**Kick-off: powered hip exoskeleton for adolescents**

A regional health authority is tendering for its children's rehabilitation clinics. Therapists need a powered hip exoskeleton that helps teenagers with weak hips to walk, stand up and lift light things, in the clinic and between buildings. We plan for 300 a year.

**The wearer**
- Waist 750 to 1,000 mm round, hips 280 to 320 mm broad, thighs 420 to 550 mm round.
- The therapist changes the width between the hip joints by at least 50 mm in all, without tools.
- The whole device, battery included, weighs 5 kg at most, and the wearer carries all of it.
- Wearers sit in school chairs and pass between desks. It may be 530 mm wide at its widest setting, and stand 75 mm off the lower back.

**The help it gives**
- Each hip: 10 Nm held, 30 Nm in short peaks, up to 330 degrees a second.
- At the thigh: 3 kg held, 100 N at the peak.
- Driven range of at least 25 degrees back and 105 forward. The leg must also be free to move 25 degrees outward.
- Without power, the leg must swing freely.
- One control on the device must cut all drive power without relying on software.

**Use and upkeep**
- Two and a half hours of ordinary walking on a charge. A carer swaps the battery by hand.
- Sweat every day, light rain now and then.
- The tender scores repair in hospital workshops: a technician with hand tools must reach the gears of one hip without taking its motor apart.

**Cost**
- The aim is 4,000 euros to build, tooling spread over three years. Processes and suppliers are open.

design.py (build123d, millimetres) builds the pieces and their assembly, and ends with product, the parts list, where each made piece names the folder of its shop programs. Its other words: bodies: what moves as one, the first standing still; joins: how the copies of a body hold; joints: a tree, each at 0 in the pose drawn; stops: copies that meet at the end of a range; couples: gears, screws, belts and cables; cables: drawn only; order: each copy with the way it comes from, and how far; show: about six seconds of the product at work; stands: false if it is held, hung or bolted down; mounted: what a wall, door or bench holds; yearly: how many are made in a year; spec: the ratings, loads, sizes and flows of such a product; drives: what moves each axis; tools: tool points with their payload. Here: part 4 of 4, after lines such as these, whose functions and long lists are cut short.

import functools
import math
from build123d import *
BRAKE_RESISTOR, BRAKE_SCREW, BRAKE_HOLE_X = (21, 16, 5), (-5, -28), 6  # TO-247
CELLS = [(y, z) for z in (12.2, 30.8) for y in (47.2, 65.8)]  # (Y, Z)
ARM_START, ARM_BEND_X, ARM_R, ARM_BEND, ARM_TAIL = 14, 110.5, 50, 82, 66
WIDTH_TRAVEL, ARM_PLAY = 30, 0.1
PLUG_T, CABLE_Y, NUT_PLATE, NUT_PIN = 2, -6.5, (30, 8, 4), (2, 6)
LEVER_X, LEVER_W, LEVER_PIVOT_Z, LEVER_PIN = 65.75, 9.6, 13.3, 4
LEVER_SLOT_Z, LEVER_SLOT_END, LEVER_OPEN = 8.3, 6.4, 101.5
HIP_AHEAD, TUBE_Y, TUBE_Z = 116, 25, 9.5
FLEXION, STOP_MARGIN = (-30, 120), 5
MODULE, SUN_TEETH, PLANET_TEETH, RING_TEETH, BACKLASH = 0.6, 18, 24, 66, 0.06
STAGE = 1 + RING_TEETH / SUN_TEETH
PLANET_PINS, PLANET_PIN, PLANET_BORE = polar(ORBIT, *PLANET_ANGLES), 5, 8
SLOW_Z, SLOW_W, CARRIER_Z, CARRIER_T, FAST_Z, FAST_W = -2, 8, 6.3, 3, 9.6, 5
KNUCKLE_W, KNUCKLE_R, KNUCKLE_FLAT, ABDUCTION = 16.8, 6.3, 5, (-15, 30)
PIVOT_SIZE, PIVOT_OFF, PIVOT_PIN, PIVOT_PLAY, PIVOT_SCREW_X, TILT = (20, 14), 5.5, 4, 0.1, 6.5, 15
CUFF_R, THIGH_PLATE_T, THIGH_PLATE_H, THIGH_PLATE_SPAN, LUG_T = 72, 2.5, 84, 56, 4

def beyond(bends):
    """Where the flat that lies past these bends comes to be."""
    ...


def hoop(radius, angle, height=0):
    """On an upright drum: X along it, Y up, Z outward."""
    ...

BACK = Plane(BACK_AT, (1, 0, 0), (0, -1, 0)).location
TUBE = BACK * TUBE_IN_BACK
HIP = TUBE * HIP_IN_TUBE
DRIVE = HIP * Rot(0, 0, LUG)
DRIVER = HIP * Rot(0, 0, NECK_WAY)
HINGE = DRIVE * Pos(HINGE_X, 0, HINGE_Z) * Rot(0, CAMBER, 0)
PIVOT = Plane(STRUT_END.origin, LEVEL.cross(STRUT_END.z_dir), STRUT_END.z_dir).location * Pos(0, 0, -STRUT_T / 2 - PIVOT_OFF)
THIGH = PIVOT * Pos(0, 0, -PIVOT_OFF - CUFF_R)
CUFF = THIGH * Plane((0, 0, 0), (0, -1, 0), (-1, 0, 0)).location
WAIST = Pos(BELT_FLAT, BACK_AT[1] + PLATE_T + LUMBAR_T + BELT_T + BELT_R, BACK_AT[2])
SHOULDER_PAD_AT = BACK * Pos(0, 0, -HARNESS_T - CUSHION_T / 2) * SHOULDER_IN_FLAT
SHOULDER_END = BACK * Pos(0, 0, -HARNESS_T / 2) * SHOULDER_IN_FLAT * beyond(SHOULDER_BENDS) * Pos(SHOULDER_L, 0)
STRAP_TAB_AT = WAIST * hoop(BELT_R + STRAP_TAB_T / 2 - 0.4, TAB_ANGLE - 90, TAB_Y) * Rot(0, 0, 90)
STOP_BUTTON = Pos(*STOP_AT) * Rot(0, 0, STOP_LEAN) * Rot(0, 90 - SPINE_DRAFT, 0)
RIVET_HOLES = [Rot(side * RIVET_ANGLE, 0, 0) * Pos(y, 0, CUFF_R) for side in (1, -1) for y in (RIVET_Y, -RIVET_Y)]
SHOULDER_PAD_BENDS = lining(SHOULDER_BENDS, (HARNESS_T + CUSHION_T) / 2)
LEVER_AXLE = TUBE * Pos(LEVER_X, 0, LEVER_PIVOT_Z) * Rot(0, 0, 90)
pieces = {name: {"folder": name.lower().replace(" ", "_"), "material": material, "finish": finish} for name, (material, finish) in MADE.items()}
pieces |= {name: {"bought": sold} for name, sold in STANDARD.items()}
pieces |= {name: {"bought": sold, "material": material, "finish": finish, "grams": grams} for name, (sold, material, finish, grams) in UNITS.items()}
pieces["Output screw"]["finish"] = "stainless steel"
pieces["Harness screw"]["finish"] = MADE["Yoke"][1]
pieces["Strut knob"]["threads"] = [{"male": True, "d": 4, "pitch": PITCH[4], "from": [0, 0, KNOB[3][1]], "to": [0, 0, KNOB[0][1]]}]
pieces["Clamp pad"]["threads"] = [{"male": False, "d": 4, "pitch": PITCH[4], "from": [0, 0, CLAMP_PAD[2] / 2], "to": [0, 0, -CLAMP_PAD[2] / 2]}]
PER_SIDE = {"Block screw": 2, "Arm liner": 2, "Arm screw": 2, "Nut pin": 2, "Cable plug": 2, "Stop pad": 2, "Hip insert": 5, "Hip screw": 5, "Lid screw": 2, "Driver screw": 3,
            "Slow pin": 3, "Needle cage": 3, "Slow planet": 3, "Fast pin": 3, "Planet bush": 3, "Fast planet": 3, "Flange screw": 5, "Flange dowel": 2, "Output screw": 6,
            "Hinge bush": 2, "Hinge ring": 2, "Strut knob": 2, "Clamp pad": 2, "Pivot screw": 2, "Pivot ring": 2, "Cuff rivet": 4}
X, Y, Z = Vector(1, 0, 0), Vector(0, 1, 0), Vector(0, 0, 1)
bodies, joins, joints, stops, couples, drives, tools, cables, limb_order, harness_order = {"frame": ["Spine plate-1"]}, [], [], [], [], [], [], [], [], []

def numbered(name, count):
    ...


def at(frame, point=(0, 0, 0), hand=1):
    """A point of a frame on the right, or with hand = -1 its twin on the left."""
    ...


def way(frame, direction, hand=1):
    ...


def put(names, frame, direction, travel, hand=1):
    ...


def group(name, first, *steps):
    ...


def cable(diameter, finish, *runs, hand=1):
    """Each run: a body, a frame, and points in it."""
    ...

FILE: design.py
def add_side(side, hand):
    """The arm, drive, leg and straps of one side."""
    def of(*names):
        sided = lambda name, count: [f"{name}-{k + 1 + count * (hand < 0)}" for k in range(count)]
        return [c for name in names for c in ([f"{name} {side}-1"] if f"{name} {side}" in pieces else sided(name, PER_SIDE.get(name, 1)))]

    def join(how, *pairs):
        for a, b in pairs:
            joins.extend([x, y, how] for x, y in zip(of(a), of(b) * len(of(a)) if "-" not in b else [b] * len(of(a))))

    def hinge(name, on, moves, frame, axis, point=(0, 0, 0), **more):
        joints.append({"name": name, "type": "hinge", "on": on, "moves": moves, "at": at(frame, point, hand), "axis": [hand * v for v in way(frame, axis, hand)], **more})

    one = lambda name: of(name)[0]
    fit = lambda name, frame, direction, travel: put([f"@{side} {name[1:]}"] if name[0] == "@" else of(*name.split(" + ")), frame, direction, travel, hand)
    built = lambda name, first, *steps: group(f"{side} {name}", of(first), *steps)
    lever, arm, output, carrier, rotor, strut, cuff, lock, width, hip = (f"{side} {n}" for n in ("lever", "arm", "output", "carrier", "rotor", "strut", "cuff", "lock", "width", "hip"))

    bodies[lever] = of("Lock lever")
    bodies[arm] = of("Waist arm", "Arm end pin", "Cable tie", "Hip housing", "Arm screw", "Nut plate", "Nut pin", "Arm seal", "Cable plug", "Pad post", "Hip pad", "Pad screw", "Hip gasket", "Hip cover",
                     "Hip insert", "Hip screw", "Light ring", "Hip cap", "Driver board", "Driver screw", "Output bearing outer ring", "Output seal", "Ring gear",
                     "Stator ring", "Flange screw", "Flange dowel", "Stator", "Rotor bearing outer ring", "Motor lid", "Lid screw", "Read head")
    bodies[output] = of("Output carrier", "Output bearing inner ring", "Slow pin", "Needle cage", "Pilot bearing outer ring", "Output disc", "Output screw", "Stop pad",
                        "Code ring", "Hinge pin")
    bodies[carrier] = of("Fast carrier", "Slow sun", "Fast pin")
    bodies[rotor] = of("Rotor shaft", "Rotor", "Rotor bell", "Rotor bearing inner ring", "Pilot bearing inner ring", "Rotor shim", "Encoder magnet")
    bodies[strut] = of("Hinge block", "Hinge bush", "Hinge ring", "Strut knob", "Clamp pad", "Strut", "Pivot block", "Pivot screw", "Pivot pin", "Pivot ring")
    bodies[cuff] = of("Thigh plate", "Cuff rivet", "Front pad", "Cuff band", "Cuff binding", "Cuff panel", "Cuff oval", "Inner strap", "Outer strap", "Cuff buckle", "Cuff adjuster")

    # The output bearing's outer ring is a light press fit, and the ring gear's flange clamps it; carrier and disc clamp its inner ring.
    # The planet and hinge bushes are pressed in first, and then sized with a mandrel to their drawn bores, since they run on m6 pins.
    # The hip inserts are knurled and set with heat
    join("press", ("Arm stop pin", "Spine plate-1"), ("Lever pin", "Arm block"), ("Hip insert", "Hip cover"), ("Arm end pin", "Waist arm"),
         ("Nut pin", "Waist arm"), ("Nut pin", "Nut plate"), ("Flange dowel", "Hip housing"), ("Output bearing outer ring", "Hip housing"),
         ("Rotor bearing outer ring", "Stator ring"), ("Rotor bearing inner ring", "Rotor shaft"), ("Pilot bearing outer ring", "Output carrier"),
         ("Slow pin", "Output carrier"), ("Fast pin", "Fast carrier"), ("Planet bush", "Fast planet"), ("Hinge bush", "Hinge block"), ("Pivot pin", "Pivot block"))
    # The arm is screwed down in epoxy, which fills the room that its socket leaves for the tube's tolerance.
    # The hinge pin is a slip fit in retaining compound, which leaves the fork's lugs without hoop stress and keeps sweat out of their bores.
    join("glue", ("Hub inlay", "Hub cover-1"), ("Cable plug", "Waist arm"), ("Waist arm", "Hip housing"), ("Arm seal", "Waist arm"), ("Stop pad", "Output disc"), ("Light ring", "Hip cover"),
         ("Hip cap", "Light ring"), ("Stator", "Stator ring"), ("Slow sun", "Fast carrier"), ("Rotor", "Rotor bell"), ("Rotor bell", "Rotor shaft"),
         ("Encoder magnet", "Rotor bell"), ("Read head", "Hip housing"), ("Code ring", "Output disc"), ("Hinge pin", "Output disc"), ("Front pad", "Thigh plate"),
         ("Lock pad", "Lock shoe"), ("Shoulder pad", "Harness-1"))
    join("tie", ("Cable tie", "Driver board"))
    join("stake", ("Cuff rivet", "Thigh plate"))
    join("sew", ("Cuff panel", "Cuff band"), ("Cuff oval", "Cuff band"), ("Cuff binding", "Cuff band"), ("Cuff adjuster", "Cuff band"), ("Outer strap", "Cuff band"), ("Outer strap", "Cuff buckle"),
         ("Side pad", "Belt-1"), ("Side binding", "Side pad"), ("Strap tab", "Side pad"), ("Tab binding", "Strap tab"), ("Front strap", "Side pad"),
         ("Strap keeper", "Front strap"), ("Lumbar binding", "Lumbar plate-1"), ("Shoulder strap", "Strap tab"), ("Strap adjuster", "Harness-1"))
    # Buckles part to let the wearer in. These straps are not sewn: each is wound round a bar, or lies under a cam, and is drawn to length; they stand shut and set
    join("tie", ("Inner strap", "Cuff adjuster"), ("Front strap", "Belt buckle-1"))
    join("clamp", ("Strap adjuster", "Shoulder strap"))

    hinge(lock, "frame", lever, LEVER_AXLE, Y, range=[0, LEVER_OPEN], holds_by=of("Lock lever", "Lock shoe"))
    joints.append({"name": width, "type": "slide", "on": "frame", "moves": arm, "at": at(TUBE, (LEVER_X, 0, 0), hand), "axis": way(TUBE, X, hand),
                   "range": [0, WIDTH_TRAVEL], "after": {lock: LEVER_OPEN}, "holds_by": of("Lock pad", "Waist arm")})
    hinge(hip, arm, output, DRIVE, Z, range=list(FLEXION))
    # Both free hinges follow the wearer's leg. Their greased O-rings, squeezed by a fifth, drag with 300 and 190 N mm: twice what weight asks when the device is off the body.
    # The other leg has to be out of the way only when this one swings fully inward
    hinge(f"{side} abduction", output, strut, HINGE, -Y, range=list(ABDUCTION), after={f"{'left' if hand > 0 else 'right'} abduction": 10},
          holds_by=[one("Hinge ring"), one("Output disc")])
    hinge(f"{side} thigh tilt", strut, cuff, PIVOT, Y, range=[-TILT, TILT], holds_by=[one("Pivot ring"), one("Thigh plate")])
    stops.extend([{"joint": lock, "at": angle, "between": of("Lock lever", "Arm block")} for angle in (0, LEVER_OPEN)])
    stops.extend([{"joint": width, "at": 0, "between": of("Waist arm", "Arm stop pin")}, {"joint": width, "at": WIDTH_TRAVEL, "between": of("Arm end pin", "Arm block")}])
    stops.extend([{"joint": f"{side} abduction", "at": angle, "between": of("Hinge block", "Output disc")} for angle in ABDUCTION])
    stops.extend([{"joint": f"{side} thigh tilt", "at": angle, "between": of("Thigh plate", "Pivot block")} for angle in (-TILT, TILT)])

    for stage, rides_on, joint, sun_body, sun in (("Slow", output, hip, carrier, "Slow sun"), ("Fast", carrier, carrier, rotor, "Rotor shaft")):
        hinge(sun_body, arm, sun_body, DRIVE, Z, (0, 0, CARRIER_Z))
        for k, pin in enumerate(PLANET_PINS):
            name, wheel = f"{side} {stage.lower()} planet {k + 1}", of(f"{stage} planet")[k]
            bodies[name] = [wheel] + of("Planet bush")[k:k + 1] * (stage == "Fast")
            hinge(name, rides_on, name, DRIVE, Z, (*pin, SLOW_Z if stage == "Slow" else FAST_Z))
            couples.append({"follows": name, "drive": joint, "ratio": -RING_TEETH / PLANET_TEETH, "between": [wheel, one("Ring gear")], "planet": True})
        couples.append({"follows": sun_body, "drive": joint, "ratio": STAGE, "between": [one(sun), one(f"{stage} planet")], "planet": True})
    # 0.09 Nm/A through 21.8 to 1 at 90 %: 10 Nm at 5.7 A, 30 Nm at 17 A. Pads meet the housing's lug 3 degrees beyond the hip's range, and metal at 5.
    drives.append({"joint": hip, "by": of("Stator", "Rotor"), "rated": 10, "peak": 30, "speed": 330, "brake": False})
    tools.append({"on": one("Thigh plate"), "at": at(THIGH, (0, 0, CUFF_R - THIGH_PLATE_T), hand), "payload_kg": 3})

    bend = lambda angle: tuple((Pos(ARM_BEND_X, 0, -ARM_R) * Rot(0, angle, 0) * Pos(0, 0, ARM_R)).position)
    cables.append(cable(4, "black rubber", ("frame", BACK, (8.6, -17.5, 20.5), (7.5, -20, 12), (6, -13.5, 3.5), (4, -3, 2.5), (3, 5, 7), (3, 5, 15), (5, -2, 20.5)),
                        (arm, TUBE, *((ARM_START + x, CABLE_Y, 0) for x in (-3, 10)), (ARM_BEND_X - 10, 0, 0), *(bend(ARM_BEND * k / 4) for k in range(5))),
                        (arm, HIP, *((ARM_TAIL - HIP_AHEAD + x, TUBE_Y + CABLE_Y, TUBE_Z) for x in (-36, -18, 1))),
                        (arm, DRIVER, *((x, y * hand, z) for x, y, z in ((47, 1.5, 12.5), (44, 3.5, 17), (40.3, 5, 21), (36.3, 5.6, 24.4), (32.5, 5.6, 25.5), (27, 5.6, 26.7),
                                                                         (22.5, 6.2, 28.6), (15, 9.5, 31), (6.6, 10.5, 30.5)))), hand=hand))
    # The motor's leads lie in the housing's channel, pass under the lid's guard and rise behind it, 2.5 mm and a wall from the rotor.
    up_to_board = lambda y: [(x, y * hand, z) for x, z in ((42.5, 14), (40.6, 19.5), (35.8, 24.2), (31, 25), (26, 26.5), (22.5, 28))]
    from_motor = lambda y: [(29, y, 2.8), (34, y, 2.3), (39.5, y, 2.5), (42.5, y, 6.5)]
    for y, notch, pole, finish in ((-2.3, -6.8, -14, "yellow rubber"), (0, -4.5, -10.5, "blue rubber"), (2.3, -2.2, -7, "green rubber")):
        cables.append(cable(2.2, finish, (arm, DRIVER, *from_motor(y * hand), *up_to_board(notch), (16, (notch + pole) / 2 * hand, 30.3), (6.5, pole * hand, 30.3)), hand=hand))
    cables.append(cable(1.2, "white rubber", (arm, DRIVER, *from_motor(4.3 * hand), *up_to_board(-0.2), (18.4, 0, 29)), hand=hand))
    cables.append(cable(1.8, "grey rubber", (arm, DRIVER, (40.6, -10.9, 2.2), (44.5, -10.5, 3.5), (46, -5, 8), *up_to_board(1.6), (18, 1.6 * hand, 32), (5, -hand, 32), (-4, -hand, 30),
                                             (-7, hand, 29.2), (-9.6, 2.5 * hand, 29)), hand=hand))

    threaded = lambda name, how="threaded": {"put": of(name), "in_place": how}
    on_each_side = lambda name, frame, travel: [put(of(name)[k:k + 1], frame, way, travel, hand) for k, way in enumerate((Y, -Y))]
    liners = [{"put": [name], "path": [way(TUBE, Y * inward * 3, hand), way(TUBE, X * 55, hand)]} for name, inward in zip(of("Arm liner"), (-1, 1))]
    planets = [group(f"{side} bushed planet {k}", [wheel], put([bush], DRIVE, Z, 10, hand)) for k, (wheel, bush) in enumerate(zip(of("Fast planet"), of("Planet bush")), 1)]
    limb_order.extend([
        built("output carrier", "Output carrier", fit("Pilot bearing outer ring + Pilot bearing inner ring", DRIVE, Z, 10), fit("Slow pin", DRIVE, Z, 20)),
        *planets, built("fast carrier", "Fast carrier", fit("Slow sun", DRIVE, -Z, 10), fit("Fast pin", DRIVE, Z, 10), *(fit(f"@bushed planet {k}", DRIVE, Z, 10) for k in (1, 2, 3))),
        built("rotor", "Rotor bell", fit("Rotor", DRIVE, -Z, 10)),
        built("motor", "Stator ring", fit("Rotor bearing outer ring + Rotor bearing inner ring", DRIVE, -Z, 25), fit("Rotor shaft", DRIVE, -Z, 30), fit("Stator", DRIVE, Z, 25),
              fit("Rotor shim", DRIVE, Z, 10), fit("@rotor", DRIVE, Z, 25), fit("Encoder magnet", DRIVE, Z, 10)),
        built("hip cover", "Hip cover", fit("Hip insert", HIP, -Z, 10), fit("Light ring", HIP, Z, 10), fit("Hip cap", HIP, Z, 15)),
        built("knuckle", "Hinge block", *on_each_side("Hinge bush", HINGE, 12), *on_each_side("Hinge ring", HINGE, 5)),
        built("output disc", "Output disc", fit("Stop pad", DRIVE, Z, 20), fit("Code ring", DRIVE, Z, 10), fit("@knuckle", HINGE, X, 20), fit("Hinge pin", HINGE, Y, 45)),
        built("waist arm", "Waist arm", fit("Nut plate", HIP, X, 40), fit("Nut pin", HIP, -Z, 10), fit("Arm seal", HIP, X, 55),
              put(of("Cable plug")[:1], HIP, X, 10, hand), put(of("Cable plug")[1:], TUBE, -X, 10, hand)),
        built("block", "Arm block", *liners),
        built("hip", "Hip housing", fit("Output bearing outer ring + Output bearing inner ring", DRIVE, Z, 30), fit("Output seal", DRIVE, -Z, 10), fit("Read head", DRIVE, Z, 25),
              fit("Flange dowel", DRIVE, Z, 30), fit("@output carrier", DRIVE, Z, 35), fit("Needle cage", DRIVE, Z, 25), fit("Slow planet", DRIVE, Z, 25),
              fit("Ring gear", DRIVE, Z, 25), fit("@fast carrier", DRIVE, Z, 25), fit("@motor", DRIVE, Z, 35), fit("Flange screw", DRIVE, -Z, 20),
              fit("@waist arm", HIP, Z, 20), fit("Arm screw", HIP, -Z, 20), fit("Motor lid", HIP, Z, 25), fit("Lid screw", HIP, Z, 15),
              fit("Driver board", HIP, Z, 15), fit("Driver screw", HIP, Z, 15), threaded("Cable tie", "tied"), fit("Hip gasket", HIP, Z, 25),
              fit("@hip cover", HIP, Z, 25), fit("Hip screw", HIP, -Z, 35), fit("@output disc", DRIVE, -Z, 20), fit("Output screw", DRIVE, -Z, 15),
              fit("Pad post", HIP, -Z, 10), fit("Hip pad", HIP, -Z, 10), fit("Pad screw", HIP, -Z, 35),
              fit("@block", TUBE, -X, 70), fit("Arm end pin", TUBE, Z, 20), built("lock shoe", "Lock shoe", fit("Lock pad", TUBE, -Z, 5)),
              fit("@lock shoe", TUBE, Z, 20), fit("Lock lever", TUBE, Z, 30), fit("Lever pin", TUBE, X, 25)),
        fit("@hip", BACK, Z, 60), fit("Block screw", BACK, -Z, 20),
        built("band", "Cuff band", threaded("Cuff binding", "wound"), fit("Cuff panel", CUFF, -Y, 80), fit("Cuff oval", CUFF, -Y, 20), fit("Cuff adjuster", CUFF, -X, 30)),
        built("pivot", "Pivot block", *on_each_side("Pivot ring", PIVOT, 5)),
        built("cuff", "Thigh plate", fit("@pivot", PIVOT, Z, 15), fit("Pivot pin", PIVOT, Y, 45), fit("Cuff buckle", CUFF * hoop(0, 30), Z, 20), threaded("Inner strap"),
              put(of("Cuff rivet")[:2], THIGH * RIVET_HOLES[0], -Z, 12, hand), put(of("Cuff rivet")[2:], THIGH * RIVET_HOLES[2], -Z, 12, hand), threaded("Outer strap"),
              fit("@band", CUFF, Z, 110), fit("Front pad", CUFF, Z, 110), fit("Strut", PIVOT, Z, 30), fit("Pivot screw", PIVOT, Z, 20)),
        fit("@cuff", HINGE, X, 45), fit("Clamp pad", HINGE, -Z, 10), fit("Strut knob", HINGE, Z, 20)])
    harness_order.extend([built("side pad", "Side pad", threaded("Side binding", "wound")), fit("@side pad", WAIST, Z, 150),
                          built("strap tab", "Strap tab", threaded("Tab binding", "wound")), fit("@strap tab", STRAP_TAB_AT, Z, 20),
                          fit("Strap adjuster", SHOULDER_END, X, 15), threaded("Shoulder strap"), fit("Shoulder pad", SHOULDER_PAD_AT * beyond(SHOULDER_PAD_BENDS[:1]), Z, 20)])


add_side("right", 1)
add_side("left", -1)

# These inserts too are knurled and set with heat
joins += [[name, "Spine cover-1", "press"] for name in numbered("Spine insert", 4)] + [[name, "Hub cover-1", "press"] for name in numbered("Hub insert", 4)]
joins += [[f"{a}-1", f"{b}-1", "glue"] for a, b in (("Spine lens", "Spine cover"), ("Hub lens", "Hub cover"), ("Mode key", "Hub cover"), ("Battery lid", "Battery case"), ("Yoke gasket", "Yoke"),
                                                    ("Battery socket", "Battery case"), ("Back cushion", "Spine plate"), ("Lumbar cushion", "Lumbar plate"), ("Belt cushion", "Belt strip"))]
joins += [[name, "Spine plate-1", "press"] for name in numbered("Guide pin", 2)]
# The strips are spot-welded through their nickel: a pack of live cells can go in no plating bath.
joins += [[f"Cell {strip}", f"Cell-{k}", "weld"] for strip, cells in (("link-1", (1, 2)), ("link-2", (3, 4)), ("link-3", (2, 4)), ("tag-1", (1,)), ("tag-2", (3,))) for k in cells]
joins += [["Protection board-1", "Battery socket-1", "solder"], ["Stop switch-1", "Spine cover-1", "snap"], ["Battery case-1", "Spine plate-1", "snap"]]

# The hip cable is drawn through the arm before its contacts are pushed into their plugs. The driver boards are plugged and tied in the open, before their covers go on;
# the leads in the back have loops, so that each cover is held beside its place while it is plugged.
rear = lambda names, travel=20: put(names, BACK, Z, travel)
front = lambda names, travel=20: put(names, BACK, -Z, travel)
order = [
    {"put": ["Spine plate-1"]}, rear(numbered("Arm stop pin", 2)), rear(numbered("Guide pin", 2)), rear(["Battery plug-1"]), rear(numbered("Plug screw", 2)),
    rear(["Brake resistor-1"]), rear(["Resistor screw-1"]), rear(["Main board-1"]),
    rear(numbered("Board screw", 4)), rear(["Yoke-1"]), rear(numbered("Yoke screw", 4)), rear(["Yoke gasket-1"]),
    group("spine cover", ["Spine cover-1"], front(["Spine lens-1"], 45), front(numbered("Spine insert", 4)), put(["Stop switch-1"], BACK * STOP_BUTTON, Z, 25)),
    rear(["@spine cover"]), *limb_order,
    group("hub cover", ["Hub cover-1"], front(numbered("Hub insert", 4), 40), rear(numbered("Hub inlay", 2)), rear(["Hub lens-1"]), rear(["Mode key-1"]),
          front(["Power board-1"], 40), front(numbered("Power board screw", 4), 40)),
    rear(["@hub cover"], 50), front(numbered("Cover screw", 4) + numbered("Top cover screw", 2)), front(numbered("Long cover screw", 2), 45),
    front(["Back cushion-1"]), front(["Harness-1"], 60), front(numbered("Harness bush", 4)), front(numbered("Harness screw", 4)),
    group("lumbar plate", ["Lumbar plate-1"], {"put": numbered("Lumbar binding", 2), "in_place": "wound"}), front(["@lumbar plate"]),
    front(numbered("Lumbar washer", 2)), front(numbered("Lumbar screw", 2)), front(["Belt-1"], 70), front(["Belt strip-1"]), front(numbered("Belt screw", 4)),
    front(["Belt cushion-1"]), front(["Lumbar cushion-1"]), *harness_order,
    group("belt's front", ["Belt buckle-1"], *({"put": numbered(name, 2), "in_place": "threaded"} for name in ("Front strap", "Strap keeper"))), put(["@belt's front"], WAIST, Y, 60),
    group("cells", ["Cell-1"], put(["Cell-2"], BACK, Y, 5), rear(["Cell-3"]), rear(["Cell-4"]), put(numbered("Cell link", 2), BACK, X, 5), put(["Cell link-3", *numbered("Cell tag", 2)], BACK, -X, 5)),
    group("battery", ["Battery case-1"], rear(["Battery socket-1"], 30), rear(["Protection board-1"]), rear(["@cells"], 30), rear(["Battery lid-1"], 30)),
    rear(["@battery"], 50)]

# The back covers shed rain: the seam on top has a gasket, and the cable channel drains the spine cover. All boards are varnished against sweat and spray.
# Rail VBAT: four 18650 cells in series, 14.4 V (16.8 V full), 15 A through the protection module, battery plug and two 1.5 mm2 leads to the power board's fuse.
#   The pack is charged off the body, in a cradle that takes the same blades.
# Rail VDRIVE: VBAT behind the power board's switch transistors; 7.5 A to each hip cable, 17 A peak in a motor phase. The side button is both stop and off switch: it cuts every rail.
#   What the motors feed back goes to the cells. If they take none, the power board's chopper holds the rail at 18 V through the brake resistor (98 W) on the spine plate.
# Rail VGATE: 12 V from a regulator on each driver board, for its gate drivers, 5 mA.
# Rail +3V3: a step-down converter from VDRIVE on the main board and on each driver board, 0.3 A each.
# Each motor: the three bridges of its driver board, by three 1 mm2 leads; its thermistor by the white lead. No brakes or fans.
# Each hip has two encoders: a chip on the driver board over the rotor's magnet, and, by the grey lead, the read head over the disc's code ring, which gives the hip's own angle at power-up.
# Two leads and three balance wires run from the cells' strips to the protection module. Each cable ends in the keyed plug of its socket.
# Hip cable: VDRIVE and ground (0.75 mm2) and the CAN pair. Spine cable: VDRIVE behind a 1 A fuse, ground, CAN, mode key and stop line, to the main board with its inertial sensor.
cables += [cable(2.6, finish, ("frame", BACK, (x, 30.5, -1.7), (x, 24, -1.7), (x, 18, 1 + k), (x - 7, 17, 4 + k), (-19, 17, 4.5 + k), (k - 26, 17, 12), (-21, 17, 19.5 - k),
                               (-11, 16, 17.5 - k), (2 * x - 1.5, 12, 14 - k), (1.8 * x, 7.5, 20.6)))
           for finish, x, k in (("red rubber", -1.4, 3), ("black rubber", 1.4, 0))]
cables += [cable(2.5, "black rubber", ("frame", BACK, (6.5, -1, 26.6), (7.5, 6, 22), (11, 16, 22), (21, 18, 23), (27, 18, 16), (20, 17, 11), (12, 17, 8), (15, 17.5, 3), (21, 22, -0.5),
                                       *((21, y, -1.7) for y in (28, 40, 66, 82)), (18, 88, 2.5), (10, 92, 8), (2.5, 97, 11), (0, 102, 6)))]
cables += [cable(1.6, "white rubber", ("frame", BACK, (13, BRAKE_SCREW[1] + y, 2.5), (14.5, BRAKE_SCREW[1] + 0.7 * y, 8), (8, BRAKE_SCREW[1] + 0.3 * y, 11), (-10, BRAKE_SCREW[1] + 0.3 * y, 11),
                                       (-13.5, BRAKE_SCREW[1] + 0.3 * y, 17), (-8, -26 + 0.3 * y, 19), (0.2 * y, -21, 16), (0.2 * y, -12, 15), (0.3 * y, -9, 20.6))) for y in (5.1, -5.1)]
cables += [cable(1.2, "black rubber", ("frame", BACK * STOP_BUTTON, (0, 2 * side, -17), (0, 2 * side, -22)),
                 ("frame", BACK, *((x, y, 14 + 0.7 * side) for x, y in ((2, 194), (-13, 188), (-16, 168), (-4, 156), (7, 166))), (6 + 0.6 * side, 178, 12), (6 + 0.6 * side, 182, 6))) for side in (1, -1)]
cables += [cable(2.6, finish, ("frame", BACK, (-33, 39, z + 2.5), (-30, 36.2, z + 2.5), (-25, 35, z + 1), (-17, 34.6, z))) for finish, (_, z) in zip(("black rubber", "red rubber"), CELLS[::2])]
cables += [cable(1, "white rubber", ("frame", BACK, (side * x, y, z), (side * x, y - 1, seam), (35 * side, y - 6, seam), (35 * side, 42, seam), (29 * side, 36, seam), (17 * side, 33.8, seam)))
           for side, x, y, z, seam in ((1, 31.8, 56.5, 15.5, 21), (1, 33.4, 56.5, 28, 23.5), (-1, 33.4, 65.8, 23.5, 21.5))]

stride = lambda right, left: {"move": {"right hip": right, "left hip": left, "right thigh tilt": right / 8, "left thigh tilt": left / 8}, "seconds": 0.7}
product = {
    "name": "Powered hip exoskeleton", "yearly": 300, "pieces": pieces, "bodies": bodies, "joins": joins, "joints": joints, "stops": stops, "couples": couples,
    "drives": drives, "tools": tools, "cables": cables, "order": order,
    "stands": False, "mounted": ["Spine plate-1"],  # the wearer carries it by belt and harness
    "show": [{"light": True, "seconds": 0.3}, {"move": {"right abduction": 6, "left abduction": 6}, "seconds": 0.5}, stride(35, -18), stride(-18, 35), stride(35, -18), stride(-18, 35),
             {"move": {"right hip": 95, "left hip": 95, "right abduction": 18, "left abduction": 18}, "seconds": 1.3},
             {"move": {f"{side} {joint}": 0 for side in ("right", "left") for joint in ("hip", "abduction", "thigh tilt")}, "seconds": 1.3}],
    "spec": {"grams": 4100, "volts": 14.4, "watts": 220, "loads": [{"on": f"Thigh plate-{k}", "newtons": 100, "way": [0, -1, 0]} for k in (1, 2)]},
}
